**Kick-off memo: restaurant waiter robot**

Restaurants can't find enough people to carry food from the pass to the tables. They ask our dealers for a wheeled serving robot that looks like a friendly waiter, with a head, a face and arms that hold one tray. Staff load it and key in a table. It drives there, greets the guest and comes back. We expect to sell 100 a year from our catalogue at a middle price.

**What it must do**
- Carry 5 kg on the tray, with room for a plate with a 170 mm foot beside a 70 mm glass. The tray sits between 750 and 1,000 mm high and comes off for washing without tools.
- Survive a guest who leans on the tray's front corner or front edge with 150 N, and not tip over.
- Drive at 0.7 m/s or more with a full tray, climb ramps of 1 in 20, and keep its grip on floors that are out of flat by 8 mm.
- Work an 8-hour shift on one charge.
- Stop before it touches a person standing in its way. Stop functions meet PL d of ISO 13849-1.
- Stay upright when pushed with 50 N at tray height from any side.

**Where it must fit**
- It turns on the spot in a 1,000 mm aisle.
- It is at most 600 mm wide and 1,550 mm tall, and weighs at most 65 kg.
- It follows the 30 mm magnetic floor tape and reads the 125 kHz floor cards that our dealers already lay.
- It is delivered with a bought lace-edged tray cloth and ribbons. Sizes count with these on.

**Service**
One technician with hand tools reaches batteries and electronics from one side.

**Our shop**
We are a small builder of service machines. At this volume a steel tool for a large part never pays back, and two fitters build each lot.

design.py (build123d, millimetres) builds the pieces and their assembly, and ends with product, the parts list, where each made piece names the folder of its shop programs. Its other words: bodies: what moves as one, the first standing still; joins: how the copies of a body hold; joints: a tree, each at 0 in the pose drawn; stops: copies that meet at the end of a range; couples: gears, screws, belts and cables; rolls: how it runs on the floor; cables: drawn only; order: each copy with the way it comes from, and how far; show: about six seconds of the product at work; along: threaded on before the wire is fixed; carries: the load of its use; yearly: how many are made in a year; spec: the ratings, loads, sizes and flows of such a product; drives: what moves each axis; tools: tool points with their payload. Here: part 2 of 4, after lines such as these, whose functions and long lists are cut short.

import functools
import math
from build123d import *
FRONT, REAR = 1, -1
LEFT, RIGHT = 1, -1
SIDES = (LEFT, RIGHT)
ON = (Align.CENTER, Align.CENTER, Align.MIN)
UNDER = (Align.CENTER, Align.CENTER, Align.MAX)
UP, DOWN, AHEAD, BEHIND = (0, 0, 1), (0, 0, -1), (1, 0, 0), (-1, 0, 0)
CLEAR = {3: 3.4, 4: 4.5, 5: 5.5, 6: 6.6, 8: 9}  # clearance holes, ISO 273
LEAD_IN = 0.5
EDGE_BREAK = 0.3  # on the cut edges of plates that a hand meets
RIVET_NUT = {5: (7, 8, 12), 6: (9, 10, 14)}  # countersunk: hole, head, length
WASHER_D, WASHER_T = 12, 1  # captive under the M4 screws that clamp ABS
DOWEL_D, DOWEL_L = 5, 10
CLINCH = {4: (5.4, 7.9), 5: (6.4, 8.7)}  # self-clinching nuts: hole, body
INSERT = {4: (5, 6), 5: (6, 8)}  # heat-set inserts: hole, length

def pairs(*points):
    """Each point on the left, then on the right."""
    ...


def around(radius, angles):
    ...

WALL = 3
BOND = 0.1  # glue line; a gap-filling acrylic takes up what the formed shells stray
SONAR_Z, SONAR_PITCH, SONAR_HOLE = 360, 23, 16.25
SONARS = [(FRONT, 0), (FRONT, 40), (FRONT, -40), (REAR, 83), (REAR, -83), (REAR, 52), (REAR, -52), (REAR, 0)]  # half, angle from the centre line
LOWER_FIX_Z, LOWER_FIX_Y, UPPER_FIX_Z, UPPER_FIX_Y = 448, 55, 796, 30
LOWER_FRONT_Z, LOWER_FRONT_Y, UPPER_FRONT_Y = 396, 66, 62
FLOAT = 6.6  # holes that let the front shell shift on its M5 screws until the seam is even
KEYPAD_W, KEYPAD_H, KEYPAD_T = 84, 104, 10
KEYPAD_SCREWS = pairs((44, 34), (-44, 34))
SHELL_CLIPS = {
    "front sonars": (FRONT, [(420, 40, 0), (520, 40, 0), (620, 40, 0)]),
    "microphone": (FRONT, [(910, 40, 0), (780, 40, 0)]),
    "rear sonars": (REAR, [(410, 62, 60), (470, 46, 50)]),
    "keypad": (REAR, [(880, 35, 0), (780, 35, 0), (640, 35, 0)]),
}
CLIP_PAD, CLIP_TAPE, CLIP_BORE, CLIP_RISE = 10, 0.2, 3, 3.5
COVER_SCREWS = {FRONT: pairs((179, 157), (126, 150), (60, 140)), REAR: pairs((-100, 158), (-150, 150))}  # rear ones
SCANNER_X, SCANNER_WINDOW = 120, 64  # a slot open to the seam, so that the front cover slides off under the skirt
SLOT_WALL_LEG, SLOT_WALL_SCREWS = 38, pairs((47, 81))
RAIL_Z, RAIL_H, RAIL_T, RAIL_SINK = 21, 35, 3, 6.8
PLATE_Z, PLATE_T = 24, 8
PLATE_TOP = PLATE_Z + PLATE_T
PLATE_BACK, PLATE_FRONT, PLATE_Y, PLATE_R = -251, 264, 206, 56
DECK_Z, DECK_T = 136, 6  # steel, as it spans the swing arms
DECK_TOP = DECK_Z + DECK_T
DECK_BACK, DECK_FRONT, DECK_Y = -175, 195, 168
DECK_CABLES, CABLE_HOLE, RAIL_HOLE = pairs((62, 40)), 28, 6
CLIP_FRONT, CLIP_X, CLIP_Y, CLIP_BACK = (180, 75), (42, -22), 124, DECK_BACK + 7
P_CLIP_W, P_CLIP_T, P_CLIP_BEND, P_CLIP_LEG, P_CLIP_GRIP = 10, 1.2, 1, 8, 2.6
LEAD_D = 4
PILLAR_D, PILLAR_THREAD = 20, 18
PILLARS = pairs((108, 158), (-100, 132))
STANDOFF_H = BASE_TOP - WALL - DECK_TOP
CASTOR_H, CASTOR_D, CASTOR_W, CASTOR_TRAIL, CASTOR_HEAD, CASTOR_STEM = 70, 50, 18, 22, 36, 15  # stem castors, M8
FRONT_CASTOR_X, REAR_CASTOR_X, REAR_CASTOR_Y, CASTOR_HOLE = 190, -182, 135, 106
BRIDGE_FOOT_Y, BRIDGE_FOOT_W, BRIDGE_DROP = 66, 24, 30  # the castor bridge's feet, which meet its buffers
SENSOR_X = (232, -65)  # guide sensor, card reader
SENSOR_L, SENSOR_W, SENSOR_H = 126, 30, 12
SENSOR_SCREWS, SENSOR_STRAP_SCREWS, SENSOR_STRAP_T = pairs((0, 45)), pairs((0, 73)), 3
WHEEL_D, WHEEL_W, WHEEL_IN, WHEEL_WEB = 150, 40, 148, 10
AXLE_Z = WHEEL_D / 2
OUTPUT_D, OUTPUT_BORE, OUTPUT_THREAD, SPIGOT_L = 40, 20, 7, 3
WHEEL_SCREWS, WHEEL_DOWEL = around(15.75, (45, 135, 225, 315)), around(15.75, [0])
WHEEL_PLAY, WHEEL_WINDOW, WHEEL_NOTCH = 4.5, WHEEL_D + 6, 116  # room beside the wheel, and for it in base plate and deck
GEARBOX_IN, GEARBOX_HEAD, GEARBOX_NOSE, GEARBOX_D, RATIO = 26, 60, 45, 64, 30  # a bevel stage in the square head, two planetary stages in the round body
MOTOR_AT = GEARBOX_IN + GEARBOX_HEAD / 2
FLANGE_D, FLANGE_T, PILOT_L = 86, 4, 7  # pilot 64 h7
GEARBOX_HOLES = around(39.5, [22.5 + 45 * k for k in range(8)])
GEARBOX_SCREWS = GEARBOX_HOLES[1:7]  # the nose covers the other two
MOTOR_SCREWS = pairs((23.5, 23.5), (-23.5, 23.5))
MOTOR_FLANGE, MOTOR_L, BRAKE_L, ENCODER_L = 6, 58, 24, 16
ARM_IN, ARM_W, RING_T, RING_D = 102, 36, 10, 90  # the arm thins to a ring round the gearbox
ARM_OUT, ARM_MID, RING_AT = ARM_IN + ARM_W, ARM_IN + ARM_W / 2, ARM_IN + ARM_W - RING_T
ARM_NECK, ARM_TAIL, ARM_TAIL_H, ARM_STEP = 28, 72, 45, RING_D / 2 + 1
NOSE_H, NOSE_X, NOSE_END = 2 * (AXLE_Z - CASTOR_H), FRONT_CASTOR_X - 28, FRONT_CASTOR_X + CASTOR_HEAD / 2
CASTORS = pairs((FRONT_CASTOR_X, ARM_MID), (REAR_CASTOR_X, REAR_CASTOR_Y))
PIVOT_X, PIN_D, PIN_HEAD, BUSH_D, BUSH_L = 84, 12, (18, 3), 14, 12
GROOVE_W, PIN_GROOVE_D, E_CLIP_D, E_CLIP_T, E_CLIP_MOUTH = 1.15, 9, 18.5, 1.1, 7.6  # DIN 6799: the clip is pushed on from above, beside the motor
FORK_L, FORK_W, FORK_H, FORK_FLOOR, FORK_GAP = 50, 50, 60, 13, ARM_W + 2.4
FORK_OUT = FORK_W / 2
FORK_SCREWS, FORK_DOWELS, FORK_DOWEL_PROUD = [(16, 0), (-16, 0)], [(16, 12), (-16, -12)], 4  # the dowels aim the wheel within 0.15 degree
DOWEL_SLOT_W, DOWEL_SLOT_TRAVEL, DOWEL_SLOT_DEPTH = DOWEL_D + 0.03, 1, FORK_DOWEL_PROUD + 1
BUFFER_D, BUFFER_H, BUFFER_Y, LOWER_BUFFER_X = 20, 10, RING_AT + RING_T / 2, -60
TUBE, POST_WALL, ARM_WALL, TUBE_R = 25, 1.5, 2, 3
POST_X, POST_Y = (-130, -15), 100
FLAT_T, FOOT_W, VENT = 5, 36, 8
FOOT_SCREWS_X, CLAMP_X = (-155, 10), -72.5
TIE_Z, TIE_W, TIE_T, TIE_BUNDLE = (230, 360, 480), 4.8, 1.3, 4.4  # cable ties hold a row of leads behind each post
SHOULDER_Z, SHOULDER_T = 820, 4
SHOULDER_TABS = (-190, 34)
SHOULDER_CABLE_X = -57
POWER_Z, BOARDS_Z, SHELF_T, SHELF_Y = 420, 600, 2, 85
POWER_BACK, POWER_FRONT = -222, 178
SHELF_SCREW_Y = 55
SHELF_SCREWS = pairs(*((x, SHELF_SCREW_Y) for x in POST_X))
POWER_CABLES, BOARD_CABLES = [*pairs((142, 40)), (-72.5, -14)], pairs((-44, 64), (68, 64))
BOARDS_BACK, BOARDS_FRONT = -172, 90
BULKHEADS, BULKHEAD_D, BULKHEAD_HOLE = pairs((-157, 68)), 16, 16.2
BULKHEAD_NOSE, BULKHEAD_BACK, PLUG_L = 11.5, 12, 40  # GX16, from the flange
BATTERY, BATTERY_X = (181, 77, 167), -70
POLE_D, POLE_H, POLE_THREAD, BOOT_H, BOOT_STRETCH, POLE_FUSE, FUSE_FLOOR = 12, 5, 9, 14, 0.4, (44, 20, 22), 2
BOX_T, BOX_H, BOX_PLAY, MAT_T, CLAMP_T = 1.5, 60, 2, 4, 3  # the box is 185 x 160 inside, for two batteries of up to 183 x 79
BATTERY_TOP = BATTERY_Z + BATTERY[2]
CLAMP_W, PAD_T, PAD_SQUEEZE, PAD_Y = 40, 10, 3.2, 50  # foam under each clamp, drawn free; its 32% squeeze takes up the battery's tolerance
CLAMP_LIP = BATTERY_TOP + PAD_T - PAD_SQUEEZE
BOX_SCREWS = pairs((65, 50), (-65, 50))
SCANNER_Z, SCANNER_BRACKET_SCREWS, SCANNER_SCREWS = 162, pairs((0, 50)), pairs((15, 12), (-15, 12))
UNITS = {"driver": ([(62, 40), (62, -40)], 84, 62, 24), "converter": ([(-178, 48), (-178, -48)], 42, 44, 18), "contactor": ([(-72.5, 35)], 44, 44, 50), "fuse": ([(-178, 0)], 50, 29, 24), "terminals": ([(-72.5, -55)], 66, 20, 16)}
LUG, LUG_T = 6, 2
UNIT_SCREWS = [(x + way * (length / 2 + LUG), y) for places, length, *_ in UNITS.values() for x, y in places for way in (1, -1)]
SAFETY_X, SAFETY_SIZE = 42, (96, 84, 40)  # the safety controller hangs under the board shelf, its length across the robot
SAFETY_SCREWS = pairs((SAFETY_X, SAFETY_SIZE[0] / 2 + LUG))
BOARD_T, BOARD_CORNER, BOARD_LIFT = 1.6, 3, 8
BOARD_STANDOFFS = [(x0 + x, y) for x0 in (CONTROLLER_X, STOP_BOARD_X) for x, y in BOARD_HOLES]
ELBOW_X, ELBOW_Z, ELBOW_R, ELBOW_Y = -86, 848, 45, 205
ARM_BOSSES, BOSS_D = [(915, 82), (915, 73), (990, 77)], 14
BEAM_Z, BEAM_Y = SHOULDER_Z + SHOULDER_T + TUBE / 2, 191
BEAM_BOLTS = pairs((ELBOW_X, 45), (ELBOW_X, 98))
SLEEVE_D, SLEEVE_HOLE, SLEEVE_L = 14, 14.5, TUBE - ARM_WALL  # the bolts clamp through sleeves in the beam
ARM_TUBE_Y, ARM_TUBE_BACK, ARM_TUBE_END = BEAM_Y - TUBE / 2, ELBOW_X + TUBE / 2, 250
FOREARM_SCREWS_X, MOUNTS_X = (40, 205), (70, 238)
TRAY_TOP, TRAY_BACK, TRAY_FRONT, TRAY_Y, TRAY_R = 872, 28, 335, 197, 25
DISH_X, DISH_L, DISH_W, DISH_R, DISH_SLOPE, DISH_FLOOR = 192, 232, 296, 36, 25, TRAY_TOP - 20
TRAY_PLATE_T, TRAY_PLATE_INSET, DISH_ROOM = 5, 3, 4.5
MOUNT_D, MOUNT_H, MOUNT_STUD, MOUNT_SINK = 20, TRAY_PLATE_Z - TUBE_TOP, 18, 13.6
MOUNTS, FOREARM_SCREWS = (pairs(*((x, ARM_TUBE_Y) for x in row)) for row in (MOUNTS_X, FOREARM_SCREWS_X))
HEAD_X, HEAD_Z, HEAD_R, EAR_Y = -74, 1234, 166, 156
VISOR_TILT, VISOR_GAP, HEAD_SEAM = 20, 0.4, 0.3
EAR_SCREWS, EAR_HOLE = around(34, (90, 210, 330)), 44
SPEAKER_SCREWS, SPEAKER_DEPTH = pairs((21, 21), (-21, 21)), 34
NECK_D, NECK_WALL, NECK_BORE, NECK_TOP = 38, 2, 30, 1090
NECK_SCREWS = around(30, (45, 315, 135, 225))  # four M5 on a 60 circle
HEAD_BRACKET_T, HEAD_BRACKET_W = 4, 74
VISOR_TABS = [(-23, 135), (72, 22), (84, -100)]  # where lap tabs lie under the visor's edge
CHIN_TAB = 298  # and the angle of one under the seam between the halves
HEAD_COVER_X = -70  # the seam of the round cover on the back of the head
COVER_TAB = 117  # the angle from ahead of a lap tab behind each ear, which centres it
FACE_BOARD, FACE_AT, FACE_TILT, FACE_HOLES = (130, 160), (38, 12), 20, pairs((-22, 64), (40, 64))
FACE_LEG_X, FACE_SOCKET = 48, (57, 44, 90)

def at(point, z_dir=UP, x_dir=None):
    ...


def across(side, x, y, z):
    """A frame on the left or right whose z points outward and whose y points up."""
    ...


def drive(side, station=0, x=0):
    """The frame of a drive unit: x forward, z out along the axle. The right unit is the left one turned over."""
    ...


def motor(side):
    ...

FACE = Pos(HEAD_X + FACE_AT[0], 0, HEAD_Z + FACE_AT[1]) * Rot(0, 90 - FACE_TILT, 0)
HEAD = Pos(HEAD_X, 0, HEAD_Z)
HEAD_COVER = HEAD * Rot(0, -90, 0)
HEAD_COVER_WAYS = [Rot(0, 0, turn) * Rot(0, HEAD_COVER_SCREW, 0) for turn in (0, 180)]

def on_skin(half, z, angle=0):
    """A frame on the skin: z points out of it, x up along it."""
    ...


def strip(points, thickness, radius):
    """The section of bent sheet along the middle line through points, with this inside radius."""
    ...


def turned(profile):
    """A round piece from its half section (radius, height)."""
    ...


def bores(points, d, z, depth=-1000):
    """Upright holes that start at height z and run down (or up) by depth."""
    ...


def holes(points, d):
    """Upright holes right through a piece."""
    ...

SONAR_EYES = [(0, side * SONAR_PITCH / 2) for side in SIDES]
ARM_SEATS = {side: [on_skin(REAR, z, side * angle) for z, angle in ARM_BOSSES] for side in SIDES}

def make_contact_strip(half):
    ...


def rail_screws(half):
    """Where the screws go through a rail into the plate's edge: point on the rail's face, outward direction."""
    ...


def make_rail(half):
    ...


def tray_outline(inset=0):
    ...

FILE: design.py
def make_head_cover():
    """Its z points backward from the head's centre."""
    with BuildPart() as part:
        Sphere(HEAD_R)
        Sphere(HEAD_R - WALL, mode=Mode.SUBTRACT)
        split(bisect_by=Plane.XY.offset(HEAD_SEAM - HEAD_COVER_X))
        with Locations(*(way * Pos(0, 0, HEAD_R) for way in HEAD_COVER_WAYS)):
            Cylinder(CLEAR[4] / 2, 20, mode=Mode.SUBTRACT)
    return part.part


def make_cover_tab():
    """Bonded to the left half of the head, where the right half and the cover meet it. Its boss takes one of the cover's screws."""
    r = HEAD_R - WALL - BOND
    with BuildPart() as part:
        with BuildSketch():
            with Locations((14, 0)):
                RectangleRounded(48, 40, 5)
        extrude(amount=HEAD_R)
        Sphere(r - 2.5, rotation=(90, 0, 0), mode=Mode.SUBTRACT)
        add(bores([(0, 0)], BOSS_D, r - INSERT[4][1] - 2, 20))
        Sphere(r, rotation=(90, 0, 0), mode=Mode.INTERSECT)
        add(holes([(0, 0)], INSERT[4][0]), mode=Mode.SUBTRACT)
    return part.part


def make_lap_tab():
    """A patch of the ball's inside, about the head's centre."""
    with BuildPart() as part:
        with BuildSketch():
            RectangleRounded(32, 32, 5)
        extrude(amount=HEAD_R)
        Sphere(HEAD_R - WALL - BOND, rotation=(90, 0, 0), mode=Mode.INTERSECT)
        Sphere(HEAD_R - WALL - BOND - 2.5, rotation=(90, 0, 0), mode=Mode.SUBTRACT)
    return part.part


# ---------------------------------------------------------------- Dressing: a tray cloth and two bows, as sold
CLOTH_L, CLOTH_W, CLOTH_R, CLOTH_T = 280, 390, 28, 0.8  # it ends inside the tray's edge, so that it adds nothing to the sweep
CLOTH_SAG, CLOTH_SAG_R = 14, 112
LACE = 12


def make_cloth():
    """It lies flat on the tray's rim and sags into the dish."""
    edge = RectangleRounded(CLOTH_L, CLOTH_W, CLOTH_R).face().outer_wire()
    count = 2 * round(edge.length / LACE / 2)
    points = [edge.position_at(k / count) for k in range(count)]
    lace = [p - p.normalized() * (LACE * (k % 2)) for k, p in enumerate(points)]
    with BuildPart() as part:
        with BuildSketch(Plane.XZ.shift_origin((DISH_X, 0, TRAY_TOP))):
            with BuildLine():
                Spline((0, -CLOTH_SAG), (CLOTH_SAG_R, 0), tangents=((1, 0), (1, 0)))
                Polyline((CLOTH_SAG_R, 0), (CLOTH_W, 0), (CLOTH_W, CLOTH_T), (CLOTH_SAG_R, CLOTH_T))
                Spline((CLOTH_SAG_R, CLOTH_T), (0, CLOTH_T - CLOTH_SAG), tangents=((-1, 0), (-1, 0)))
                Line((0, CLOTH_T - CLOTH_SAG), (0, -CLOTH_SAG))
            make_face()
        revolve(axis=Axis((DISH_X, 0, 0), UP))
        with BuildSketch(Plane.XY.offset(TRAY_TOP)):
            with Locations((DISH_X, 0)):
                Polygon(*[(p.X, p.Y) for p in lace], align=None)
        extrude(amount=20, both=True, mode=Mode.INTERSECT)
    return part.part


def make_bow(loops, tails):
    """Ribbon loops (angle, rise) and tails (angle, length) on a sticky pad; x is up."""
    with BuildPart() as part:
        with Locations((0, 0, BOND)):
            Cylinder(7, 16, align=ON)
        for angle, rise in loops:
            with BuildSketch(Plane((0, 0, 9), *((x, y, 0) for x, y in around(1, (angle, angle - 90))))):
                with Locations(around(18, [rise])):
                    SlotOverall(32, 11, rotation=rise)
                    SlotOverall(30.4, 9.4, rotation=rise, mode=Mode.SUBTRACT)
            extrude(amount=6, both=True)
        for angle, length in tails:
            with BuildSketch(Plane(Pos(0, 0, 4) * Rot(0, 0, angle) * Rot(0, -9, 0))):
                Polygon((5, -3), (length, -7), (length - 10, 0), (length, 7), (5, 3), align=None)
            extrude(amount=0.8)
    return part.part


# ---------------------------------------------------------------- Chassis
def base_plate_outline():
    with BuildSketch() as outline:
        with Locations(((PLATE_BACK + PLATE_FRONT) / 2, 0)):
            RectangleRounded(PLATE_FRONT - PLATE_BACK, 2 * PLATE_Y, PLATE_R)
        with Locations(pairs((0, WHEEL_IN + WHEEL_W / 2))):
            RectangleRounded(WHEEL_WINDOW, WHEEL_W + 2 * WHEEL_PLAY, 6, mode=Mode.SUBTRACT)
        with Locations(pairs((0, ARM_OUT))):  # for the swing arm's ring, the gearbox's flange and its screws
            RectangleRounded(RING_D - 14, 2 * (RING_T + FLANGE_T + 8), 8, mode=Mode.SUBTRACT)
        with Locations(CASTORS):
            Circle(CASTOR_HOLE / 2, mode=Mode.SUBTRACT)
        with Locations([(x, 0) for x in SENSOR_X]):
            RectangleRounded(SENSOR_W + 4, SENSOR_L + 4, 4, mode=Mode.SUBTRACT)
        for points, d in ((PILLARS, CLEAR[8]), (PLATE_M6, 6), (PLATE_M4, 4), (PLATE_DOWELS, DOWEL_D)):
            with Locations(points):
                Circle(d / 2, mode=Mode.SUBTRACT)
    return outline.sketch


def make_base_plate():
    with BuildPart() as part:
        extrude(base_plate_outline(), amount=PLATE_T)
        chamfer(part.faces().filter_by(Axis.Z).edges(), EDGE_BREAK)
        with Locations(*(at(*hole) for hole in PLATE_EDGE_M3)):
            Cylinder(1.5, EDGE_THREAD, align=UNDER, mode=Mode.SUBTRACT)
            Cylinder(1.25, EDGE_THREAD + 2, align=UNDER, mode=Mode.SUBTRACT)
    return part.part


FORKS = [Pos(x, y, PLATE_TOP) for x, y in pairs((PIVOT_X, ARM_MID))] + [Pos(REAR_CASTOR_X, 0, PLATE_TOP) * Rot(0, 0, 90)]
FORK_FIXINGS, PLATE_DOWELS = ([tuple((fork * Pos(point)).position)[:2] for fork in FORKS for point in points] for points in (FORK_SCREWS, FORK_DOWELS))
BRIDGE_BUFFERS = pairs((REAR_CASTOR_X, BRIDGE_FOOT_Y))
PLATE_M6 = BRIDGE_BUFFERS + FORK_FIXINGS + pairs((LOWER_BUFFER_X, BUFFER_Y))
PLATE_M4 = [(x0 + x, y) for x0 in SENSOR_X for x, y in SENSOR_STRAP_SCREWS]
PLATE_EDGE_M3 = [(Vector(point) - Vector(way) * RAIL_T - Vector(0, 0, PLATE_Z), way) for half in (FRONT, REAR) for point, way in rail_screws(half)]
EDGE_THREAD = 9


BRIDGE_END, BRIDGE_NECK = (REAR_CASTOR_Y + x - FRONT_CASTOR_X for x in (NOSE_END, NOSE_X))  # its ends are those of a swing arm's nose
BRIDGE_CASTORS = (REAR_CASTOR_Y, -REAR_CASTOR_Y)


def castor_bridge_outline():
    """Seen along its pivot."""
    with BuildSketch() as outline:
        Rectangle(2 * BRIDGE_NECK, ARM_NECK)
        Rectangle(2 * BRIDGE_END, NOSE_H)
        with Locations((BRIDGE_FOOT_Y, 0), (-BRIDGE_FOOT_Y, 0)):
            Rectangle(BRIDGE_FOOT_W, BRIDGE_DROP, align=(Align.CENTER, Align.MAX))
        roots = [v for v in outline.vertices() if (abs(v.X) < BRIDGE_NECK - 1 and v.Y > 1 - BRIDGE_DROP) or (abs(v.X) < BRIDGE_END - 1 and abs(v.Y) < NOSE_H)]
        fillet(roots, 8)
    return outline.sketch


def make_castor_bridge():
    """It rocks on the same fork, pin and bushes as a swing arm; 18 MPa under a castor's rated 40 kg."""
    with BuildPart() as part:
        extrude(castor_bridge_outline(), amount=ARM_W)
        add(holes([(0, 0)], BUSH_D), mode=Mode.SUBTRACT)
        Cone(BUSH_D / 2 + LEAD_IN, BUSH_D / 2, LEAD_IN, align=ON, mode=Mode.SUBTRACT)
        with Locations(*(at((x, 0, ARM_W / 2), (0, 1, 0)) for x in BRIDGE_CASTORS)):  # tapped for the castors' stems
            Cylinder(4, ARM_NECK, mode=Mode.SUBTRACT)
    return part.part


def make_sensor_strap():
    with BuildPart() as part:
        with BuildSketch():
            SlotOverall(2 * SENSOR_STRAP_SCREWS[0][1] + 16, SENSOR_W + 6, rotation=90)
        extrude(amount=SENSOR_STRAP_T)
        add(holes(SENSOR_STRAP_SCREWS, CLEAR[4]) + holes(SENSOR_SCREWS, CLEAR[3]) + holes([(0, 0)], 12), mode=Mode.SUBTRACT)
    return part.part


def make_pillar():
    length, r = DECK_Z - PLATE_TOP, PILLAR_D / 2
    with BuildPart() as part:
        add(turned([(0, 0), (r - 0.5, 0), (r, 0.5), (r, length - 0.5), (r - 0.5, length), (0, length)]))
        for z, way in ((0, 1), (length, -1)):
            add(bores([(0, 0)], 8, z, way * PILLAR_THREAD) + bores([(0, 0)], 6.8, z, way * (PILLAR_THREAD + 4)), mode=Mode.SUBTRACT)
    return part.part


FOOT_FIXINGS = pairs(*((x, POST_Y) for x in FOOT_SCREWS_X))
CLAMP_FIXINGS = pairs((CLAMP_X, POST_Y))
BOX_FIXINGS = [(BATTERY_X + x, y) for x, y in BOX_SCREWS]
SCANNER_FIXINGS = [(SCANNER_X + x, y) for x, y in SCANNER_BRACKET_SCREWS]
DECK_M6 = FOOT_FIXINGS + CLAMP_FIXINGS + pairs((0, BUFFER_Y))
P_CLIPS = {  # by the width of one lead or of two; each clip's x points to its screw
    LEAD_D: [at((x, y, DECK_TOP), UP, (0, math.copysign(1, y), 0)) for x, y in pairs(CLIP_FRONT) + [(x, -CLIP_Y) for x in (*CLIP_X, CLIP_BACK)]] + [at((CLIP_BACK, 0, DECK_Z), DOWN, (0, 1, 0))],
    2 * LEAD_D: [at((x, CLIP_Y, DECK_TOP), UP, (0, 1, 0)) for x in CLIP_X],
}
P_CLIP_SCREWS = [clip * Pos(d / 2 + P_CLIP_LEG, 0, P_CLIP_GRIP) for d, clips in P_CLIPS.items() for clip in clips]
DECK_M4 = COVER_SCREWS[FRONT] + COVER_SCREWS[REAR] + BOX_FIXINGS + SCANNER_FIXINGS + SLOT_WALL_SCREWS + [tuple(screw.position)[:2] for screw in P_CLIP_SCREWS]


def make_deck():
    with BuildPart() as part:
        with BuildSketch():
            with Locations(((DECK_BACK + DECK_FRONT) / 2, 0)):
                RectangleRounded(DECK_FRONT - DECK_BACK, 2 * DECK_Y, 12)
            with Locations(pairs((0, WHEEL_IN + 28))):
                RectangleRounded(WHEEL_NOTCH, 60, 6, mode=Mode.SUBTRACT)
        extrude(amount=DECK_T)
        add(holes(PILLARS, CLEAR[8]) + holes(DECK_CABLES, CABLE_HOLE) + holes(DECK_M6, 6) + holes(DECK_M4, 4), mode=Mode.SUBTRACT)
    return part.part


# ---------------------------------------------------------------- Wheel drive
def swing_arm_outline():
    """Alike above and below its centre line, so that one arm serves both sides."""
    with BuildSketch() as outline:
        Circle(RING_D / 2)
        Rectangle(ARM_TAIL, ARM_TAIL_H, align=(Align.MAX, Align.CENTER))
        Rectangle(NOSE_X, ARM_NECK, align=(Align.MIN, Align.CENTER))
        Rectangle(NOSE_END, NOSE_H, align=(Align.MIN, Align.CENTER))
        corners = lambda: outline.vertices().group_by(Axis.X)
        fillet(corners()[0], 2)
        fillet([v for v in outline.vertices() if abs(math.hypot(v.X, v.Y) - RING_D / 2) < 0.01 and abs(v.Y) > 1], 12)
        fillet([v for v in corners()[-2] if abs(v.Y) < NOSE_H], 8)
    return outline.sketch


def make_swing_arm():
    seat = ARM_W - RING_T
    with BuildPart() as part:
        extrude(swing_arm_outline(), amount=ARM_W)
        with Locations((ARM_STEP, 0, 0)):
            Box(2 * ARM_TAIL, 2 * RING_D, seat, align=(Align.MAX, Align.CENTER, Align.MIN), mode=Mode.SUBTRACT)
        add(holes([(0, 0)], GEARBOX_D) + holes([(PIVOT_X, 0)], BUSH_D) + holes(GEARBOX_SCREWS, 4), mode=Mode.SUBTRACT)
        for x, z, d in ((0, seat, GEARBOX_D), (PIVOT_X, 0, BUSH_D)):  # lead-ins
            with Locations((x, 0, z)):
                Cone(d / 2 + LEAD_IN, d / 2, LEAD_IN, align=ON, mode=Mode.SUBTRACT)
        with Locations(at((FRONT_CASTOR_X, 0, ARM_W / 2), (0, 1, 0))):  # tapped for the castor's stem
            Cylinder(4, ARM_NECK, mode=Mode.SUBTRACT)
    return part.part


def groove(part_d, groove_d, z):
    return turned([(groove_d / 2, z), (part_d, z), (part_d, z + GROOVE_W), (groove_d / 2, z + GROOVE_W)])


PIN_L = 2 * FORK_OUT + 4
PIN_GROOVE = 2 * FORK_OUT + 0.3
PIN_PROFILE = [(PIN_D / 2 - 1, PIN_L), (PIN_D / 2 - 0.03, PIN_L - 0.97), (PIN_D / 2 - 0.03, 0), (PIN_HEAD[0] / 2, 0), (PIN_HEAD[0] / 2, -PIN_HEAD[1])]


def make_pivot_pin():
    with BuildPart() as part:
        add(turned([(0, PIN_L), *PIN_PROFILE, (0, -PIN_HEAD[1])]))
        add(groove(PIN_D, PIN_GROOVE_D, PIN_GROOVE), mode=Mode.SUBTRACT)
    return part.part


def ring(outer, inner, height, z=0):
    return turned([(inner / 2, z), (outer / 2, z), (outer / 2, z + height), (inner / 2, z + height)])


def dowel_slot():
    first, second = (Vector(dowel) for dowel in FORK_DOWELS)
    with BuildSketch() as slot:
        SlotCenterPoint(second, second + (first - second).normalized() * DOWEL_SLOT_TRAVEL / 2, DOWEL_SLOT_W)
    return slot.sketch


def make_pivot_fork():
    with BuildPart() as part:
        Box(FORK_L, FORK_W, FORK_H, align=ON)
        with Locations((0, 0, FORK_FLOOR)):
            Box(FORK_L, FORK_GAP, FORK_H, align=ON, mode=Mode.SUBTRACT)
        chamfer([e for e in part.edges().filter_by(Axis.X).group_by(Axis.Z)[-1] if abs(e.center().Y) < FORK_OUT - 1], 1)
        with Locations(*(across(side, 0, FORK_OUT, AXLE_Z - PLATE_TOP) for side in SIDES)):
            CounterSinkHole(PIN_D / 2, PIN_D / 2 + LEAD_IN, FORK_OUT, 90)
        extrude(dowel_slot(), amount=DOWEL_SLOT_DEPTH, dir=UP, mode=Mode.SUBTRACT)
        chamfer(part.faces().sort_by(Axis.Z)[0].inner_wires()[0].edges(), LEAD_IN)
        with Locations(at((*FORK_DOWELS[0], 0), DOWN)):
            CounterSinkHole(DOWEL_D / 2, DOWEL_D / 2 + LEAD_IN, FORK_FLOOR, 90)
        add(holes(FORK_SCREWS, CLEAR[6]), mode=Mode.SUBTRACT)
    return part.part


# ---------------------------------------------------------------- Welded frame, arm frame and neck
def make_square_tube(length, wall):
    with BuildPart() as part:
        with BuildSketch():
            RectangleRounded(TUBE, TUBE, TUBE_R)
            RectangleRounded(TUBE - 2 * wall, TUBE - 2 * wall, TUBE_R - wall, mode=Mode.SUBTRACT)
        extrude(amount=length)
    return part.part


BEAM_HOLES = [y + BEAM_Y for _, y in BEAM_BOLTS]
ARM_TUBE_HOLES = [(d, way, x - ARM_TUBE_BACK) for d, way, row in ((5, 1, FOREARM_SCREWS_X), (6, -1, MOUNTS_X)) for x in row]  # thread, lower or upper wall, place


def make_cross_beam():
    with BuildPart() as part:
        add(make_square_tube(2 * BEAM_Y, ARM_WALL))
        with Locations(*(at((0, 0, z), AHEAD) for z in BEAM_HOLES)):
            Cylinder(CLEAR[8] / 2, TUBE, mode=Mode.SUBTRACT)
            Cylinder(SLEEVE_HOLE / 2, TUBE, align=ON, mode=Mode.SUBTRACT)
    return part.part


def make_arm_tube():
    with BuildPart() as part:
        add(make_square_tube(ARM_TUBE_END - ARM_TUBE_BACK, ARM_WALL))
        for d, way, z in ARM_TUBE_HOLES:
            with Locations(at((way * TUBE / 2, 0, z), (way, 0, 0))):
                CounterSinkHole(RIVET_NUT[d][0] / 2, RIVET_NUT[d][1] / 2, TUBE / 2, 90)
    return part.part


def flat(length, width, thickness, radius, *drilled, x=0):
    """A plate with rounded corners; drilled: (points, diameter)."""
    with BuildPart() as part:
        with BuildSketch():
            with Locations((x, 0)):
                RectangleRounded(length, width, radius)
        extrude(amount=thickness)
        for points, d in drilled:
            add(holes(points, d), mode=Mode.SUBTRACT)
    return part.part


def disc(d, thickness, *drilled):
    with BuildPart() as part:
        Cylinder(d / 2, thickness, align=ON)
        for points, size in drilled:
            add(holes(points, size), mode=Mode.SUBTRACT)
    return part.part


def make_foot_bar():
    screws = [(x, 0) for x in (*FOOT_SCREWS_X, CLAMP_X)]
    return flat(FOOT_SCREWS_X[1] - FOOT_SCREWS_X[0] + 22, FOOT_W, FLAT_T, 4, (screws, CLEAR[6]), ([(x, 0) for x in POST_X], VENT), x=sum(FOOT_SCREWS_X) / 2)


SHELF_BAR_HOLES = pairs((0, SHELF_SCREW_Y))


def make_shelf_bar():
    return flat(18, 2 * POST_Y - TUBE, FLAT_T, 1, (SHELF_BAR_HOLES, 4))


def make_shoulder_plate():
    t = SHOULDER_T
    tabs = [(SHOULDER_TABS[0] + t / 2, UPPER_FIX_Y, CLINCH[5][0]), (SHOULDER_TABS[1] - t / 2, UPPER_FRONT_Y, FLOAT)]
    with BuildPart() as part:
        add(flat(POST_X[1] - POST_X[0] + 46, 2 * POST_Y + 40, t, 12, x=sum(POST_X) / 2))
        for x, y, d in tabs:
            extrude(Plane.XZ * strip([(x, -38), (x, t / 2), (ELBOW_X, t / 2)], t, t), amount=y + 16, both=True)
            with Locations(*(at((x, side * y, UPPER_FIX_Z - SHOULDER_Z), AHEAD) for side in SIDES)):
                Cylinder(d / 2, 2 * t, mode=Mode.SUBTRACT)
        add(holes(BEAM_BOLTS, CLEAR[8]) + holes([(SHOULDER_CABLE_X, 0)], CABLE_HOLE), mode=Mode.SUBTRACT)
    return part.part


def make_neck_foot():
    return flat(66, 2 * BEAM_BOLTS[2][1] + 28, FLAT_T, 8, ([(x - HEAD_X, y) for x, y in BEAM_BOLTS], CLEAR[8]), ([(0, 0)], NECK_BORE))


def make_neck_flange():
    return disc(78, FLAT_T, (NECK_SCREWS, 5), ([(0, 0)], NECK_BORE))


# ---------------------------------------------------------------- Sheet metal
def make_battery_box():
    x, y, t = BATTERY[0] / 2 + BOX_PLAY + BOX_T / 2, BATTERY[1] + 1.5 * BOX_PLAY + BOX_T / 2, BOX_T
    with BuildPart() as part:
        extrude(Plane.YZ * strip([(-y, BOX_H), (-y, t / 2), (y, t / 2), (y, BOX_H)], t, t), amount=x - 5, both=True)
        extrude(Plane.XZ * strip([(-x, BOX_H / 2), (-x, t / 2), (x, t / 2), (x, BOX_H / 2)], t, t), amount=y - 5, both=True)
        add(holes(BOX_SCREWS, CLEAR[4]), mode=Mode.SUBTRACT)
    return part.part


def make_battery_mat():
    return flat(BATTERY[0] - 4, 2 * BATTERY[1] - 4, MAT_T, 6, (BOX_SCREWS, 12))


def make_battery_clamp():
    """A Z whose lip holds one battery down."""
    top, leg, foot = CLAMP_LIP - DECK_TOP - FLAT_T + CLAMP_T / 2, BATTERY[1] + 7, CLAMP_T / 2
    screw = CLAMP_FIXINGS[0][1]
    with BuildPart() as part:
        extrude(Plane.YZ * strip([(screw + 11, foot), (leg, foot), (leg, top), (BATTERY[1] / 3, top)], CLAMP_T, CLAMP_T), amount=CLAMP_W / 2, both=True)
        add(holes([(0, screw)], CLEAR[6]), mode=Mode.SUBTRACT)
    return part.part


def make_clamp_pad():
    return flat(CLAMP_W, CLAMP_W, PAD_T, 3)


def make_scanner_bracket():
    top, foot, end = SCANNER_Z - DECK_TOP - SHELF_T / 2, SHELF_T / 2, SCANNER_BRACKET_SCREWS[0][1] + 8
    with BuildPart() as part:
        extrude(Plane.YZ * strip([(-end, foot), (-35, foot), (-35, top), (35, top), (35, foot), (end, foot)], SHELF_T, SHELF_T), amount=25, both=True)
        add(holes(SCANNER_BRACKET_SCREWS, CLEAR[4]) + holes(SCANNER_SCREWS, CLEAR[3]), mode=Mode.SUBTRACT)
    return part.part


def make_power_shelf():
    t = SHELF_T
    back, front, y = POWER_BACK + t / 2, POWER_FRONT - t / 2, SHELF_Y - t / 2
    with BuildPart() as part:
        extrude(Plane.XZ * strip([(back, 40), (back, t / 2), (front, t / 2), (front, -38)], t, t), amount=SHELF_Y - 8, both=True)
        extrude(Plane.YZ.offset(POWER_BACK + 8) * strip([(-y, 20), (-y, t / 2), (y, t / 2), (y, 20)], t, t), amount=POWER_FRONT - POWER_BACK - 16, dir=AHEAD)
        add(holes(SHELF_SCREWS, CLEAR[4]) + holes(UNIT_SCREWS, CLINCH[4][0]) + holes(POWER_CABLES, CABLE_HOLE), mode=Mode.SUBTRACT)
        for x, y, z, d in ((front, LOWER_FRONT_Y, LOWER_FRONT_Z, FLOAT), (back, LOWER_FIX_Y, LOWER_FIX_Z, CLINCH[5][0])):
            with Locations(*(at((x, side * y, z - POWER_Z), AHEAD) for side in SIDES)):
                Cylinder(d / 2, 2 * t, mode=Mode.SUBTRACT)
    return part.part


def make_board_shelf():
    drilled = [(SHELF_SCREWS, CLEAR[4]), (BOARD_STANDOFFS, 4.2), (SAFETY_SCREWS, CLINCH[4][0]), (BOARD_CABLES, CABLE_HOLE), (BULKHEADS, BULKHEAD_HOLE)]
    return flat(BOARDS_FRONT - BOARDS_BACK, 2 * SHELF_Y, SHELF_T, 12, *drilled, x=(BOARDS_BACK + BOARDS_FRONT) / 2)

def tray_plate_outline():
    with BuildSketch() as outline:
        add(tray_outline(TRAY_PLATE_INSET))
        with Locations((DISH_X, 0)):
            RectangleRounded(DISH_L + 2 * DISH_ROOM, DISH_W + 2 * DISH_ROOM, DISH_R + DISH_ROOM, mode=Mode.SUBTRACT)
    return outline.sketch


def make_tray_plate():
    with BuildPart() as part:
        extrude(tray_plate_outline(), amount=TRAY_PLATE_T)
        chamfer(part.faces().filter_by(Axis.Z).edges(), EDGE_BREAK)
        with Locations(*((x, y, TRAY_PLATE_T) for x, y in MOUNTS)):
            CounterSinkHole(CLEAR[6] / 2, MOUNT_SINK / 2, TRAY_PLATE_T, 90)
    return part.part


def make_head_bracket():
    """About the head's centre: it stands on the neck and reaches up to both ears."""
    t = HEAD_BRACKET_T
    floor, ear = NECK_TOP - HEAD_Z + t / 2, EAR_Y - WALL - t / 2
    with BuildPart() as part:
        extrude(Plane.YZ * strip([(-ear, 44), (-ear, -37), (-50, floor), (50, floor), (ear, -37), (ear, 44)], t, t), amount=HEAD_BRACKET_W / 2, both=True)
        fillet(part.edges().filter_by(Axis.Y).group_by(Axis.Z)[-1], 20)
        add(holes(NECK_SCREWS, CLEAR[5]) + holes([(0, 0)], NECK_BORE), mode=Mode.SUBTRACT)
        with BuildSketch(Plane.XZ):
            Circle(EAR_HOLE / 2)
            with Locations(EAR_SCREWS):
                Circle(2)
            with Locations(SPEAKER_SCREWS):
                Circle(1.5)
        extrude(amount=EAR_Y, both=True, mode=Mode.SUBTRACT)
    return part.part


FACE_SHEET = HEAD.inverse() * FACE * Pos(0, 0, -BOARD_LIFT)  # the face bracket's back


def make_face_bracket():
    """About the head's centre: a foot under the two front neck screws, a leg, and a plate that leans back."""
    t = SHELF_T
    foot = NECK_TOP - HEAD_Z + HEAD_BRACKET_T + t / 2
    top = (FACE_SHEET * Pos(FACE_HOLES[0][0] - 12, 0, t / 2)).position
    knee = top.Z - (FACE_LEG_X - top.X) / math.tan(math.radians(FACE_TILT))
    with BuildPart() as part:
        extrude(Plane.XZ * strip([(13, foot), (FACE_LEG_X, foot), (FACE_LEG_X, knee), (top.X, top.Z)], t, t), amount=31, both=True)
        add(FACE_SHEET * flat(FACE_HOLES[2][0] - FACE_HOLES[0][0] + 20, 2 * FACE_HOLES[0][1] + 18, t, 6, x=(FACE_HOLES[0][0] + FACE_HOLES[2][0]) / 2 - 2))
        add(bores(NECK_SCREWS[:2], CLEAR[5], foot + t, -2 * t) + bores([(0, 0)], NECK_BORE + 6, foot + t, -2 * t), mode=Mode.SUBTRACT)
        add([FACE_SHEET * hole for hole in bores(FACE_HOLES, 4.2, 2 * t, -3 * t)], mode=Mode.SUBTRACT)
    return part.part


def make_board(size, mounting):
    return flat(*size, BOARD_T, BOARD_CORNER, (mounting, 3.2))


# ---------------------------------------------------------------- Standard parts
HEADS = {"ISO4762": {5: (8.5, 5, 4), 4: (7, 4, 3), 8: (13, 8, 6)}, "ISO7380": {3: (5.7, 1.65, 2), 4: (7.6, 2.2, 2.5), 5: (9.5, 2.75, 3), 6: (10.5, 3.3, 4), 8: (14, 4.4, 5)}, "ISO10642": {3: (6.72, 1.86, 2), 6: (13.44, 3.72, 4)}}  # diameter, height, key


def make_screw(standard, d, length):
    head, height, key = HEADS[standard][d]
    r, tip = d / 2, [(0, -length), (0.38 * d, -length), (d / 2, 0.12 * d - length)]
    crown = {
        "ISO4762": [(r, 0), (head / 2, 0), (head / 2, 0.9 * height), (0.45 * head, height), (0, height)],
        "ISO7380": [(r, 0), (head / 2, 0), (head / 2, 0.15 * height), (0.45 * head, 0.45 * height), (0.36 * head, 0.78 * height), (0.24 * head, height), (0, height)],
        "ISO10642": [(r, -height), (head / 2, 0), (0, 0)],
    }[standard]
    with BuildPart() as part:
        add(turned(tip + crown))
        with BuildSketch(Plane.XY.offset(crown[-1][1])):
            RegularPolygon(key / 2, 6, major_radius=False)
        extrude(amount=-0.6 * height, mode=Mode.SUBTRACT)
    return part.part


def make_washer_screw():
    """M4 x 10; its washer bears on z = 0."""
    with BuildPart() as part:
        add(Pos(0, 0, WASHER_T) * make_screw("ISO7380", 4, 10))
        Cylinder(WASHER_D / 2, WASHER_T, align=ON)
    return part.part


def make_dowel():
    r = DOWEL_D / 2
    return turned([(0, 0), (r - 0.5, 0), (r, 0.5), (r, DOWEL_L - 0.5), (r - 0.5, DOWEL_L), (0, DOWEL_L)])


def make_nut(d, across_flats, height):
    with BuildPart() as part:
        with BuildSketch():
            RegularPolygon(across_flats / 2, 6, major_radius=False)
            Circle(d / 2, mode=Mode.SUBTRACT)
        extrude(amount=height)
    return part.part


def make_lock_nut():
    """M8, with a nylon insert."""
    with BuildPart() as part:
        add(make_nut(8, 13, 6.8))
        add(turned([(4, 6.8), (6.1, 6.8), (5.2, 9.2), (4, 9.2)]))
    return part.part


def make_insert(d):
    hole, length = INSERT[d]
    return ring(hole, d, length, -length)


def make_cable_tie():
    """Drawn tight round a post and the leads behind it."""
    with BuildPart() as part:
        with BuildSketch():
            with Locations((-TIE_BUNDLE / 2, 0)):
                RectangleRounded(TUBE + TIE_BUNDLE + 2 * TIE_T, TUBE + 2 * TIE_T, TUBE_R + TIE_T)
                RectangleRounded(TUBE + TIE_BUNDLE, TUBE, TUBE_R, mode=Mode.SUBTRACT)
        extrude(amount=TIE_W / 2, both=True)
        with Locations((TUBE / 2, 0, 0)):  # ratchet head
            Box(5.6, 8, 7.9, align=(Align.MIN, Align.CENTER, Align.CENTER))
    return part.part


def make_clinch_nut(d):
    shank, head = CLINCH[d]
    return turned([(d / 2, -0.9), (shank / 2, -0.9), (shank / 2, 0), (head / 2, 0), (head / 2, 2), (d / 2, 2)])


def make_rivet_nut(d):
    hole, head, length = RIVET_NUT[d]
    return turned([(d / 2, 0), (head / 2, 0), (hole / 2, (hole - head) / 2), (hole / 2, -length), (d / 2, -length)])


def make_cable_bush(hole, length):
    wall = min(hole / 7, 2)
    return turned([(hole / 2 - wall, -length), (hole / 2, -length), (hole / 2, 0), (hole / 2 + 1.5, 0), (hole / 2 + 1.5, 1.5), (hole / 2 - wall, 1.5)])


def make_cover_standoff():
    with BuildPart() as part:
        with BuildSketch():
            RegularPolygon(3.5, 6, major_radius=False)
        extrude(amount=STANDOFF_H)
        Cylinder(2, 8, align=UNDER)
        add(bores([(0, 0)], 4, STANDOFF_H, -10), mode=Mode.SUBTRACT)
    return part.part


def make_e_clip():
    """Open toward +y."""
    with BuildPart() as part:
        with BuildSketch():
            Circle(E_CLIP_D / 2)
            Circle(PIN_GROOVE_D / 2, mode=Mode.SUBTRACT)
            Rectangle(E_CLIP_MOUTH, E_CLIP_D, align=(Align.CENTER, Align.MIN), mode=Mode.SUBTRACT)
        extrude(amount=E_CLIP_T)
    return part.part


def make_p_clip(d):
    """The lead runs along y; the screw holds both legs at +x."""
    r, bend, screw = (d + P_CLIP_T) / 2, P_CLIP_BEND + P_CLIP_T / 2, d / 2 + P_CLIP_LEG
    lower, middle, upper, end = P_CLIP_T / 2, r + P_CLIP_T / 2, P_CLIP_GRIP - P_CLIP_T / 2, screw + P_CLIP_W / 2
    fall = math.degrees(math.asin((middle - upper - bend) / (r + bend)))
    knee = (r + bend) * math.cos(math.radians(fall))
    with BuildPart() as part:
        with BuildLine(Plane.XZ) as path:
            Line((end, lower), (0, lower))
            CenterArc((0, middle), r, -90, -270 - fall)
            CenterArc((knee, upper + bend), bend, 180 - fall, 90 + fall)
            Line((knee, upper), (end, upper))
        with BuildSketch(Plane((end, 0, lower), (0, 1, 0), BEHIND)):
            Rectangle(P_CLIP_W, P_CLIP_T)
        sweep(path=path.line)
        add(holes([(screw, 0)], 4.4), mode=Mode.SUBTRACT)
        fillet(part.edges().filter_by(Axis.Z).group_by(Axis.X)[-1], 4)
    return part.part


def make_shell_clip():
    """A pad with a pair of jaws; the lead runs along x."""
    with BuildPart() as part:
        Cylinder(CLIP_PAD / 2, 1.5, align=ON)
        with BuildSketch(Plane.YZ.shift_origin((0, 0, CLIP_RISE))):
            Circle(CLIP_BORE / 2 + 1.2)
            Circle(CLIP_BORE / 2, mode=Mode.SUBTRACT)
            Rectangle(CLIP_BORE - 1, CLIP_BORE, align=(Align.CENTER, Align.MIN), mode=Mode.SUBTRACT)
        extrude(amount=3.5, both=True)
    return part.part


def make_bush():
    return turned([(PIN_D / 2, -1), (10, -1), (10, 0), (BUSH_D / 2, 0), (BUSH_D / 2, BUSH_L - 1), (PIN_D / 2, BUSH_L - 1)])


def make_buffer():
    with BuildPart() as part:
        Cylinder(BUFFER_D / 2, BUFFER_H, align=ON)
        Cylinder(3, 6, align=UNDER)
    return part.part


def make_tray_mount():
    with BuildPart() as part:
        Cylinder(MOUNT_D / 2, MOUNT_H, align=ON)
        Cylinder(3, MOUNT_STUD, align=UNDER)
        add(bores([(0, 0)], 6, MOUNT_H, -6), mode=Mode.SUBTRACT)
    return part.part


# ---------------------------------------------------------------- Bought units of the running gear
def make_castor_head():
    """Stem, ball race and king pin."""
    r = CASTOR_HEAD / 2
    return turned([(0, CASTOR_STEM), (3, CASTOR_STEM), (4, CASTOR_STEM - 1), (4, 0), (r - 2, 0), (r, -2), (r, -4), (6, -4), (6, -6.4), (8.5, -6.4), (8.5, -8.4), (0, -8.4)])


CASTOR_AXLE = at((-CASTOR_TRAIL, 0, CASTOR_D / 2 - CASTOR_H), (0, 1, 0))


def make_castor_fork():
    top, t, leg = -4.2, 2, 12
    with BuildPart() as part:
        with BuildSketch(Plane.XY.offset(top)):
            Circle(CASTOR_HEAD / 2)
            Rectangle(25, 2 * leg + t)
            Circle(6.1, mode=Mode.SUBTRACT)
        extrude(amount=-t)
        for side in SIDES:
            with BuildSketch(Plane.XZ.offset(side * leg)):
                Polygon((12.5, top), (-12.5, top), (-30, -43), (-28, -51), (-18, -52), (12.5, top - t), align=None)
            extrude(amount=t / 2, both=True)
        with Locations(CASTOR_AXLE):
            Cylinder(3, 2 * leg + 7)
    return part.part


def make_castor_wheel():
    w = CASTOR_W / 2
    half = [(3.1, 10.8), (7, 10.8), (7, w / 2), (18.5, w / 2), (18.5, w), (21.5, w), (24, w - 1), (CASTOR_D / 2, w - 3.5)]
    with BuildPart() as part:
        add(CASTOR_AXLE * turned(half + [(r, -z) for r, z in half[::-1]]))
    return part.part


def make_wheel_centre():
    rim, spigot = WHEEL_D / 2 - 10, OUTPUT_BORE / 2 - 0.02
    with BuildPart() as part:
        add(turned([(0, -SPIGOT_L), (spigot - LEAD_IN, -SPIGOT_L), (spigot, LEAD_IN - SPIGOT_L), (spigot, 0), (rim, 0), (rim, WHEEL_W), (rim - 5, WHEEL_W), (rim - 7, WHEEL_WEB), (0, WHEEL_WEB)]))
        add(holes(WHEEL_SCREWS, CLEAR[5]) + holes(WHEEL_DOWEL, DOWEL_D + 0.1) + holes(around(40, range(0, 360, 60)), 20), mode=Mode.SUBTRACT)
    return part.part


def make_wheel_tyre():
    with BuildPart() as part:
        add(ring(WHEEL_D, WHEEL_D - 20, WHEEL_W))
        fillet(part.edges().filter_by(GeomType.CIRCLE).sort_by(SortBy.RADIUS)[-2:], 4)
    return part.part


def make_gearbox_case():
    r, head, flange, pilot = GEARBOX_D / 2, GEARBOX_IN + GEARBOX_HEAD, RING_AT - FLANGE_T, RING_AT + PILOT_L
    with BuildPart() as part:
        with BuildSketch(Plane.XY.offset(GEARBOX_IN)) as outline:
            with Locations(((GEARBOX_NOSE - GEARBOX_HEAD / 2) / 2, 0)):
                Rectangle(GEARBOX_NOSE + GEARBOX_HEAD / 2, GEARBOX_HEAD)
            fillet(outline.vertices().group_by(Axis.X)[0], 6)
        extrude(amount=GEARBOX_HEAD)
        add(turned([(0, head), (r, head), (r, flange), (FLANGE_D / 2, flange), (FLANGE_D / 2, RING_AT), (r - 0.01, RING_AT), (r - 0.01, pilot), (r - 3, pilot), (r - 3, WHEEL_IN - 3), (0, WHEEL_IN - 3)]))
        add(bores([(0, 0)], 15.1, GEARBOX_IN + 3, 150) + bores([(0, 0)], OUTPUT_D + 0.1, pilot - 0.1, 20) + bores(GEARBOX_HOLES, CLEAR[4], flange, FLANGE_T), mode=Mode.SUBTRACT)
        nose = at((GEARBOX_NOSE, 0, MOTOR_AT), AHEAD, (0, 1, 0))
        add([nose * hole for hole in bores([(0, 0)], 14.1, 0, -GEARBOX_NOSE) + bores([(0, 0)], 18.1, -4.9, -5.2) + bores([(0, 0)], 36, 0, -2.5) + bores(MOTOR_SCREWS, 4, 0, -9)], mode=Mode.SUBTRACT)
    return part.part


def make_gearbox_output():
    back = RING_AT + PILOT_L
    with BuildPart() as part:
        add(turned([(0, GEARBOX_IN + 3.1), (7.5, GEARBOX_IN + 3.1), (7.5, back), (OUTPUT_D / 2, back), (OUTPUT_D / 2, WHEEL_IN), (0, WHEEL_IN)]))
        add(bores([(0, 0)], OUTPUT_BORE, WHEEL_IN, -SPIGOT_L - 1) + bores(WHEEL_SCREWS, 5, WHEEL_IN, -OUTPUT_THREAD) + bores(WHEEL_DOWEL, DOWEL_D, WHEEL_IN, SPIGOT_L - DOWEL_L), mode=Mode.SUBTRACT)
    return part.part


def motor_shaft_end():
    """8 across, with a flat that carries the torque."""
    with BuildPart() as part:
        Cylinder(4, 20, align=UNDER)
        split(bisect_by=Plane.YZ.offset(3), keep=Keep.BOTTOM)
    return part.part


def make_gearbox_input():
    with BuildPart() as part:
        Cylinder(7, GEARBOX_NOSE - 8.5, align=UNDER)
        add(bores([(0, 0)], 18, -5, -5))  # its bearing
        add(motor_shaft_end(), mode=Mode.SUBTRACT)
        add(bores([(0, 0)], 15, 0, -3), mode=Mode.SUBTRACT)
    return part.part


def make_motor_stator():
    with BuildPart() as part:
        add(flat(57, 57, MOTOR_FLANGE, 4, (MOTOR_SCREWS, CLEAR[4])))
        Cylinder(28, MOTOR_L, align=ON)
        Cylinder(17.97, 2, align=UNDER)
        with Locations((31, 0, 40)):  # lead outlet
            Box(10, 16, 16)
        add(holes([(0, 0)], 8.1) + bores([(0, 0)], 30, 8, MOTOR_L - 16), mode=Mode.SUBTRACT)
    return part.part


def make_motor_rotor():
    """Shaft, magnets, brake disc and code disc."""
    brake, code = MOTOR_L + 3, MOTOR_L + BRAKE_L + 6
    with BuildPart() as part:
        add(turned([(0, 0), (4, 0), (4, 8.1), (14.5, 8.1), (14.5, MOTOR_L - 8.1), (4, MOTOR_L - 8.1), (4, brake), (18, brake), (18, brake + 3), (3, brake + 3), (3, code), (13, code), (13, code + 1), (3, code + 1), (3, code + 6), (0, code + 6)]))
        add(motor_shaft_end())
    return part.part


def make_motor_brake():
    with BuildPart() as part:
        add(turned([(19, 0), (24, 0), (24, BRAKE_L), (3.5, BRAKE_L), (3.5, 6.2), (19, 6.2)]))
        with Locations((31, 0, 9)):  # hand release
            Box(16, 8, 2)
    return part.part


def make_motor_encoder():
    return turned([(16, 0), (18, 0), (18, ENCODER_L), (0, ENCODER_L), (0, ENCODER_L - 2), (10, ENCODER_L - 2), (10, 8), (16, 8)])


# ---------------------------------------------------------------- Bought electrics
BATTERY_POLES = pairs((14 - BATTERY[0] / 2, 22))  # at the open back of the robot


def make_battery():
    with BuildPart() as part:
        add(flat(*BATTERY, 3))
        add(bores(BATTERY_POLES, POLE_D, BATTERY[2], POLE_H))
        add(bores(BATTERY_POLES, 5, BATTERY[2] + POLE_H, -POLE_THREAD), mode=Mode.SUBTRACT)
    return part.part


def make_pole_boot():
    """Stretched over a pole and its screw, and drawn free; the lead leaves at the top."""
    r = (POLE_D - BOOT_STRETCH) / 2
    return turned([(r, 0), (r + 2, 0), (r + 2, BOOT_H - 3), (r - 1, BOOT_H), (2.6, BOOT_H), (2.6, BOOT_H - 2), (r, BOOT_H - 4)])


def make_pole_fuse():
    """An insulated holder that is screwed onto a pole at z = 0, with a blade fuse standing in it."""
    length, width, height = POLE_FUSE
    with BuildPart() as part:
        add(Pos(0, 0, -POLE_H + 1) * flat(length, width, height, 4, x=length / 2 - width / 2))
        with Locations((length / 2 - 4, 0, height - POLE_H + 1)):
            Box(19, 5, 8, align=ON)
        add(bores([(0, 0)], POLE_D + 1, 0) + bores([(0, 0)], POLE_D, FUSE_FLOOR, height) + holes([(0, 0)], CLEAR[5]), mode=Mode.SUBTRACT)
    return part.part


def make_pole_cap():
    """Pushed into the fuse holder over its screw, and drawn free."""
    r = (POLE_D + BOOT_STRETCH) / 2
    return turned([(0, 2), (r + 1.5, 2), (r + 1.5, 0), (r, 0), (r, -7), (r - 1, -8), (r - 2, -8), (r - 2, 0), (0, 0)])


def unit_size(kind):
    return SAFETY_SIZE if kind == "safety" else UNITS[kind][1:]


def terminals(kind):
    """Two rows of terminals: across each end, or along the distribution block (minus, then plus)."""
    length, width, _ = unit_size(kind)
    if kind == "terminals":
        return [(8 * k - 28, y) for y in (-4, 4) for k in range(8)]
    count = int(width / 7) - 1
    return [(way * (length / 2 - 5), 7 * (k - (count - 1) / 2)) for way in (REAR, FRONT) for k in range(count)]


def make_unit(kind):
    """A cased unit with a screw lug at each end and two rows of terminals."""
    length, width, height = unit_size(kind)
    with BuildPart() as part:
        add(flat(length + 4 * LUG - 2, min(width, 18), LUG_T, 3, ([(way * (length / 2 + LUG), 0) for way in (1, -1)], CLEAR[4])))
        add(flat(length, width, height, 2))
        with BuildSketch(Plane.XY.offset(height)):
            if kind in ("driver", "converter"):  # cooling ribs
                with GridLocations(0, 6, 1, int(width / 6) - 1):
                    Rectangle(length - 24, 3)
            with Locations(terminals(kind)):
                Circle(2.2)
        extrude(amount=-4, mode=Mode.SUBTRACT)
    return part.part


def make_floor_sensor(length):
    with BuildPart() as part:
        add(Pos(0, 0, -SENSOR_H) * flat(SENSOR_W, length, SENSOR_H, 3))
        Cylinder(4, 8, align=ON)
        add(bores(SENSOR_SCREWS, 3, 0, -7), mode=Mode.SUBTRACT)
    return part.part


def make_scanner():
    with BuildPart() as part:
        add(flat(50, 50, 32, 4))
        add(turned([(0, 32), (23, 32), (20, 58), (22, 58), (22, 68), (20, 70), (0, 70)]))
        add(bores(SCANNER_SCREWS, 3, 0, 7), mode=Mode.SUBTRACT)
    return part.part


def make_sonar():
    with BuildPart() as part:
        add(Pos(0, 0, -15) * flat(20, 44, BOARD_T, 2))
        add(bores(SONAR_EYES, 16, -1.2, -12.3))
        add(bores(SONAR_EYES, 13, 0, -2.4), mode=Mode.SUBTRACT)
        with Locations((0, 0, -15)):  # socket
            Box(6, 12, 6, align=UNDER)
    return part.part


def make_speaker():
    """Its front lies on z = 0."""
    with BuildPart() as part:
        add(Pos(0, 0, -2) * flat(52, 52, 2, 5, (SPEAKER_SCREWS, CLEAR[3])))
        add(turned([(0, -2), (24, -2), (14, -20), (20, -20), (20, -SPEAKER_DEPTH), (0, -SPEAKER_DEPTH)]))
        add(turned([(0, 0), (22, 0), (7, -8), (0, -6)]), mode=Mode.SUBTRACT)
    return part.part


def make_keypad():
    with BuildPart() as part:
        add(flat(KEYPAD_H, KEYPAD_W, KEYPAD_T, 4))
        add(bores(KEYPAD_SCREWS, 3, 0, 7), mode=Mode.SUBTRACT)
        with BuildSketch(Plane.XY.offset(KEYPAD_T)):
            with Locations((-14, 0)):
                with GridLocations(16, 18, 4, 4):
                    RectangleRounded(12, 14, 2)
        extrude(amount=1.5)
        with Locations((34, 0, KEYPAD_T)):  # display
            Box(18, 66, 2, mode=Mode.SUBTRACT)
    return part.part


def make_panel_part(d, thread, collar, rise, deep):
    """A switch or socket for a round panel hole."""
    return turned([(0, rise), (collar / 2 - 1, rise), (collar / 2, rise - 1), (collar / 2, 0), (d / 2, 0), (d / 2, -thread), (d / 2 - 1, -thread), (d / 2 - 1, -deep), (0, -deep)])


def make_bulkhead_socket():
    """Its flange lies on z = 0, and the plug comes from below."""
    r = BULKHEAD_D / 2
    with BuildPart() as part:
        add(turned([(0, BULKHEAD_BACK), (r - 3, BULKHEAD_BACK), (r, 7.5), (r, 2.5), (r + 1.5, 2.5), (r + 1.5, 0), (r, 0), (r, 0.4 - BULKHEAD_NOSE), (r - 0.4, -BULKHEAD_NOSE), (6.6, -BULKHEAD_NOSE), (6.6, -1), (0, -1)]))
        with Locations((0, 6.6, -1)):  # keyway
            Box(2.2, 1.2, BULKHEAD_NOSE, align=UNDER, mode=Mode.SUBTRACT)
    return part.part


def make_bulkhead_plug():
    """As it sits in its socket: keyed sleeve, screwed ring, body and cable clamp."""
    r, nose = BULKHEAD_D / 2, -BULKHEAD_NOSE
    with BuildPart() as part:
        add(turned([(0, -1), (6.45, -1), (6.45, nose), (r, nose), (r, -4.5), (r + 1.5, -4.5), (r + 1.5, -15), (r + 0.5, -15), (r + 0.5, 11 - PLUG_L), (5.5, 8 - PLUG_L), (5.5, -PLUG_L), (0, -PLUG_L)]))
        with Locations((0, 6.25, -1)):
            Box(1.8, 0.9, BULKHEAD_NOSE - 1, align=UNDER)
        with Locations((0, 0, 3.5 - PLUG_L)):
            Box(17, 5, 5)
    return part.part


def make_stop_body():
    with BuildPart() as part:
        add(make_panel_part(22, 12, 29, 3, 36))
        add(bores([(0, 0)], 14.2, 3, -14), mode=Mode.SUBTRACT)
    return part.part


def make_stop_head():
    with BuildPart() as part:
        add(turned([(0, -7), (7, -7), (7, 7), (17, 7), (17, 18), (0, 18)]))
        fillet(part.edges().group_by(Axis.Z)[-1], 6)
    return part.part


# ---------------------------------------------------------------- Places
def level(points, z, way=UP):
    return [at((x, y, z), way, AHEAD) for x, y in points]


def within(frames, points, z=0, way=UP):
    return [frame * place for frame in frames for place in level(points, z, way)]


MIDDLE = [(0, 0)]
DRIVES, MOTORS = [drive(side) for side in SIDES], [motor(side) for side in SIDES]
PIVOTS = [across(side, PIVOT_X, ARM_MID, AXLE_Z) for side in SIDES] + [at((REAR_CASTOR_X, 0, AXLE_Z), BEHIND, (0, -1, 0))]  # z toward the pin's head, y up
FLOOR_SENSORS = level([(x, 0) for x in SENSOR_X], PLATE_TOP)
ELBOWS = [across(side, ELBOW_X, ELBOW_Y, ELBOW_Z) for side in SIDES]
EARS = [across(side, HEAD_X, EAR_Y, HEAD_Z) for side in SIDES]
SEATS = ARM_SEATS[LEFT] + ARM_SEATS[RIGHT]
SONAR_PLACES = [on_skin(half, SONAR_Z, angle) for half, angle in SONARS]
RAIL_PLACES = [at(*screw) for half in (FRONT, REAR) for screw in rail_screws(half)]
BATTERIES = pairs((BATTERY_X, (BATTERY[1] + BOX_PLAY) / 2))
POLES = [(x + u, y + v) for x, y in BATTERIES for u, v in BATTERY_POLES]  # plus, minus, plus, minus
BOOTED, FUSED, POLE_TOP = POLES[:3], POLES[3:], BATTERY_TOP + POLE_H
FUSE_TOP = BATTERY_TOP + 1 + POLE_FUSE[2]
SAFETY = at((SAFETY_X, 0, BOARDS_Z), DOWN, (0, 1, 0))
TAB_WAYS = [(x, side * math.sqrt(HEAD_R**2 - x * x - z * z), z) for side in SIDES for x, z in VISOR_TABS] + [(x, 0, z) for x, z in around(1, [CHIN_TAB])]
TAB_WAYS += [(x, y, 0) for x, y in around(1, (COVER_TAB, -COVER_TAB))]
COVER_TABS = [HEAD_COVER * way for way in HEAD_COVER_WAYS]
CLIP_RUNS = {lead: [on_skin(half, z, angle) * Pos(0, 0, -WALL - CLIP_TAPE) * Rot(180, 0, turn) for z, angle, turn in clips] for lead, (half, clips) in SHELL_CLIPS.items()}
CLIP_PLACES = [(SHELL_CLIPS[lead][0], place) for lead, run in CLIP_RUNS.items() for place in run]
CABLE_BUSHES = level(DECK_CABLES, DECK_TOP) + level(POWER_CABLES, POWER_Z + SHELF_T) + level(BOARD_CABLES, BOARDS_Z + SHELF_T) + level([(SHOULDER_CABLE_X, 0)], SHOULDER_Z + SHOULDER_T)
BOWS = [on_skin(FRONT, 1046, -4), on_skin(REAR, 676, -79)]


def fixings(x, y, z, way):
    return [at((x, side * y, z), way) for side in SIDES]


def front_fixings(lower, upper):
    """On the axes of the front shell's screws, so far behind the lower and the upper block."""
    return fixings(POWER_FRONT - lower, LOWER_FRONT_Y, LOWER_FRONT_Z, BEHIND) + fixings(SHOULDER_TABS[1] - upper, UPPER_FRONT_Y, UPPER_FIX_Z, BEHIND)


if __name__ == "__main__":
    button = functools.cache(functools.partial(make_screw, "ISO7380"))
    cap = functools.cache(functools.partial(make_screw, "ISO4762"))
    washer_screw, dowel = make_washer_screw(), make_dowel()

    def copies(places, piece):
        return [place * piece for place in places]

    assembly = Compound(children=[
        Pos(0, 0, PLATE_Z) * make_base_plate(),  # Base plate-1
        *copies(FLOOR_SENSORS, make_sensor_strap()),  # Sensor strap
        FLOOR_SENSORS[0] * make_floor_sensor(SENSOR_L),  # Guide sensor-1
        FLOOR_SENSORS[1] * make_floor_sensor(SENSOR_L - 20),  # Card reader-1
        *copies(within(FLOOR_SENSORS, SENSOR_SCREWS, SENSOR_STRAP_T), button(3, 8)),  # Sensor screw
        *copies(level(PLATE_M4, PLATE_TOP + SENSOR_STRAP_T), washer_screw),  # Sensor strap screw
        PIVOTS[2] * Pos(0, 0, -ARM_W / 2) * make_castor_bridge(),  # Castor bridge-1
        *copies(level(CASTORS, CASTOR_H), make_castor_head()),  # Castor head
        *copies(level(CASTORS, CASTOR_H), make_castor_fork()),  # Castor fork
        *copies(level(CASTORS, CASTOR_H), make_castor_wheel()),  # Castor wheel
        make_rail(FRONT),  # Front rail-1
        make_rail(REAR),  # Rear rail-1
        *copies(RAIL_PLACES, make_screw("ISO10642", 3, 10)),  # Rail screw
        make_contact_strip(FRONT),  # Front contact strip-1
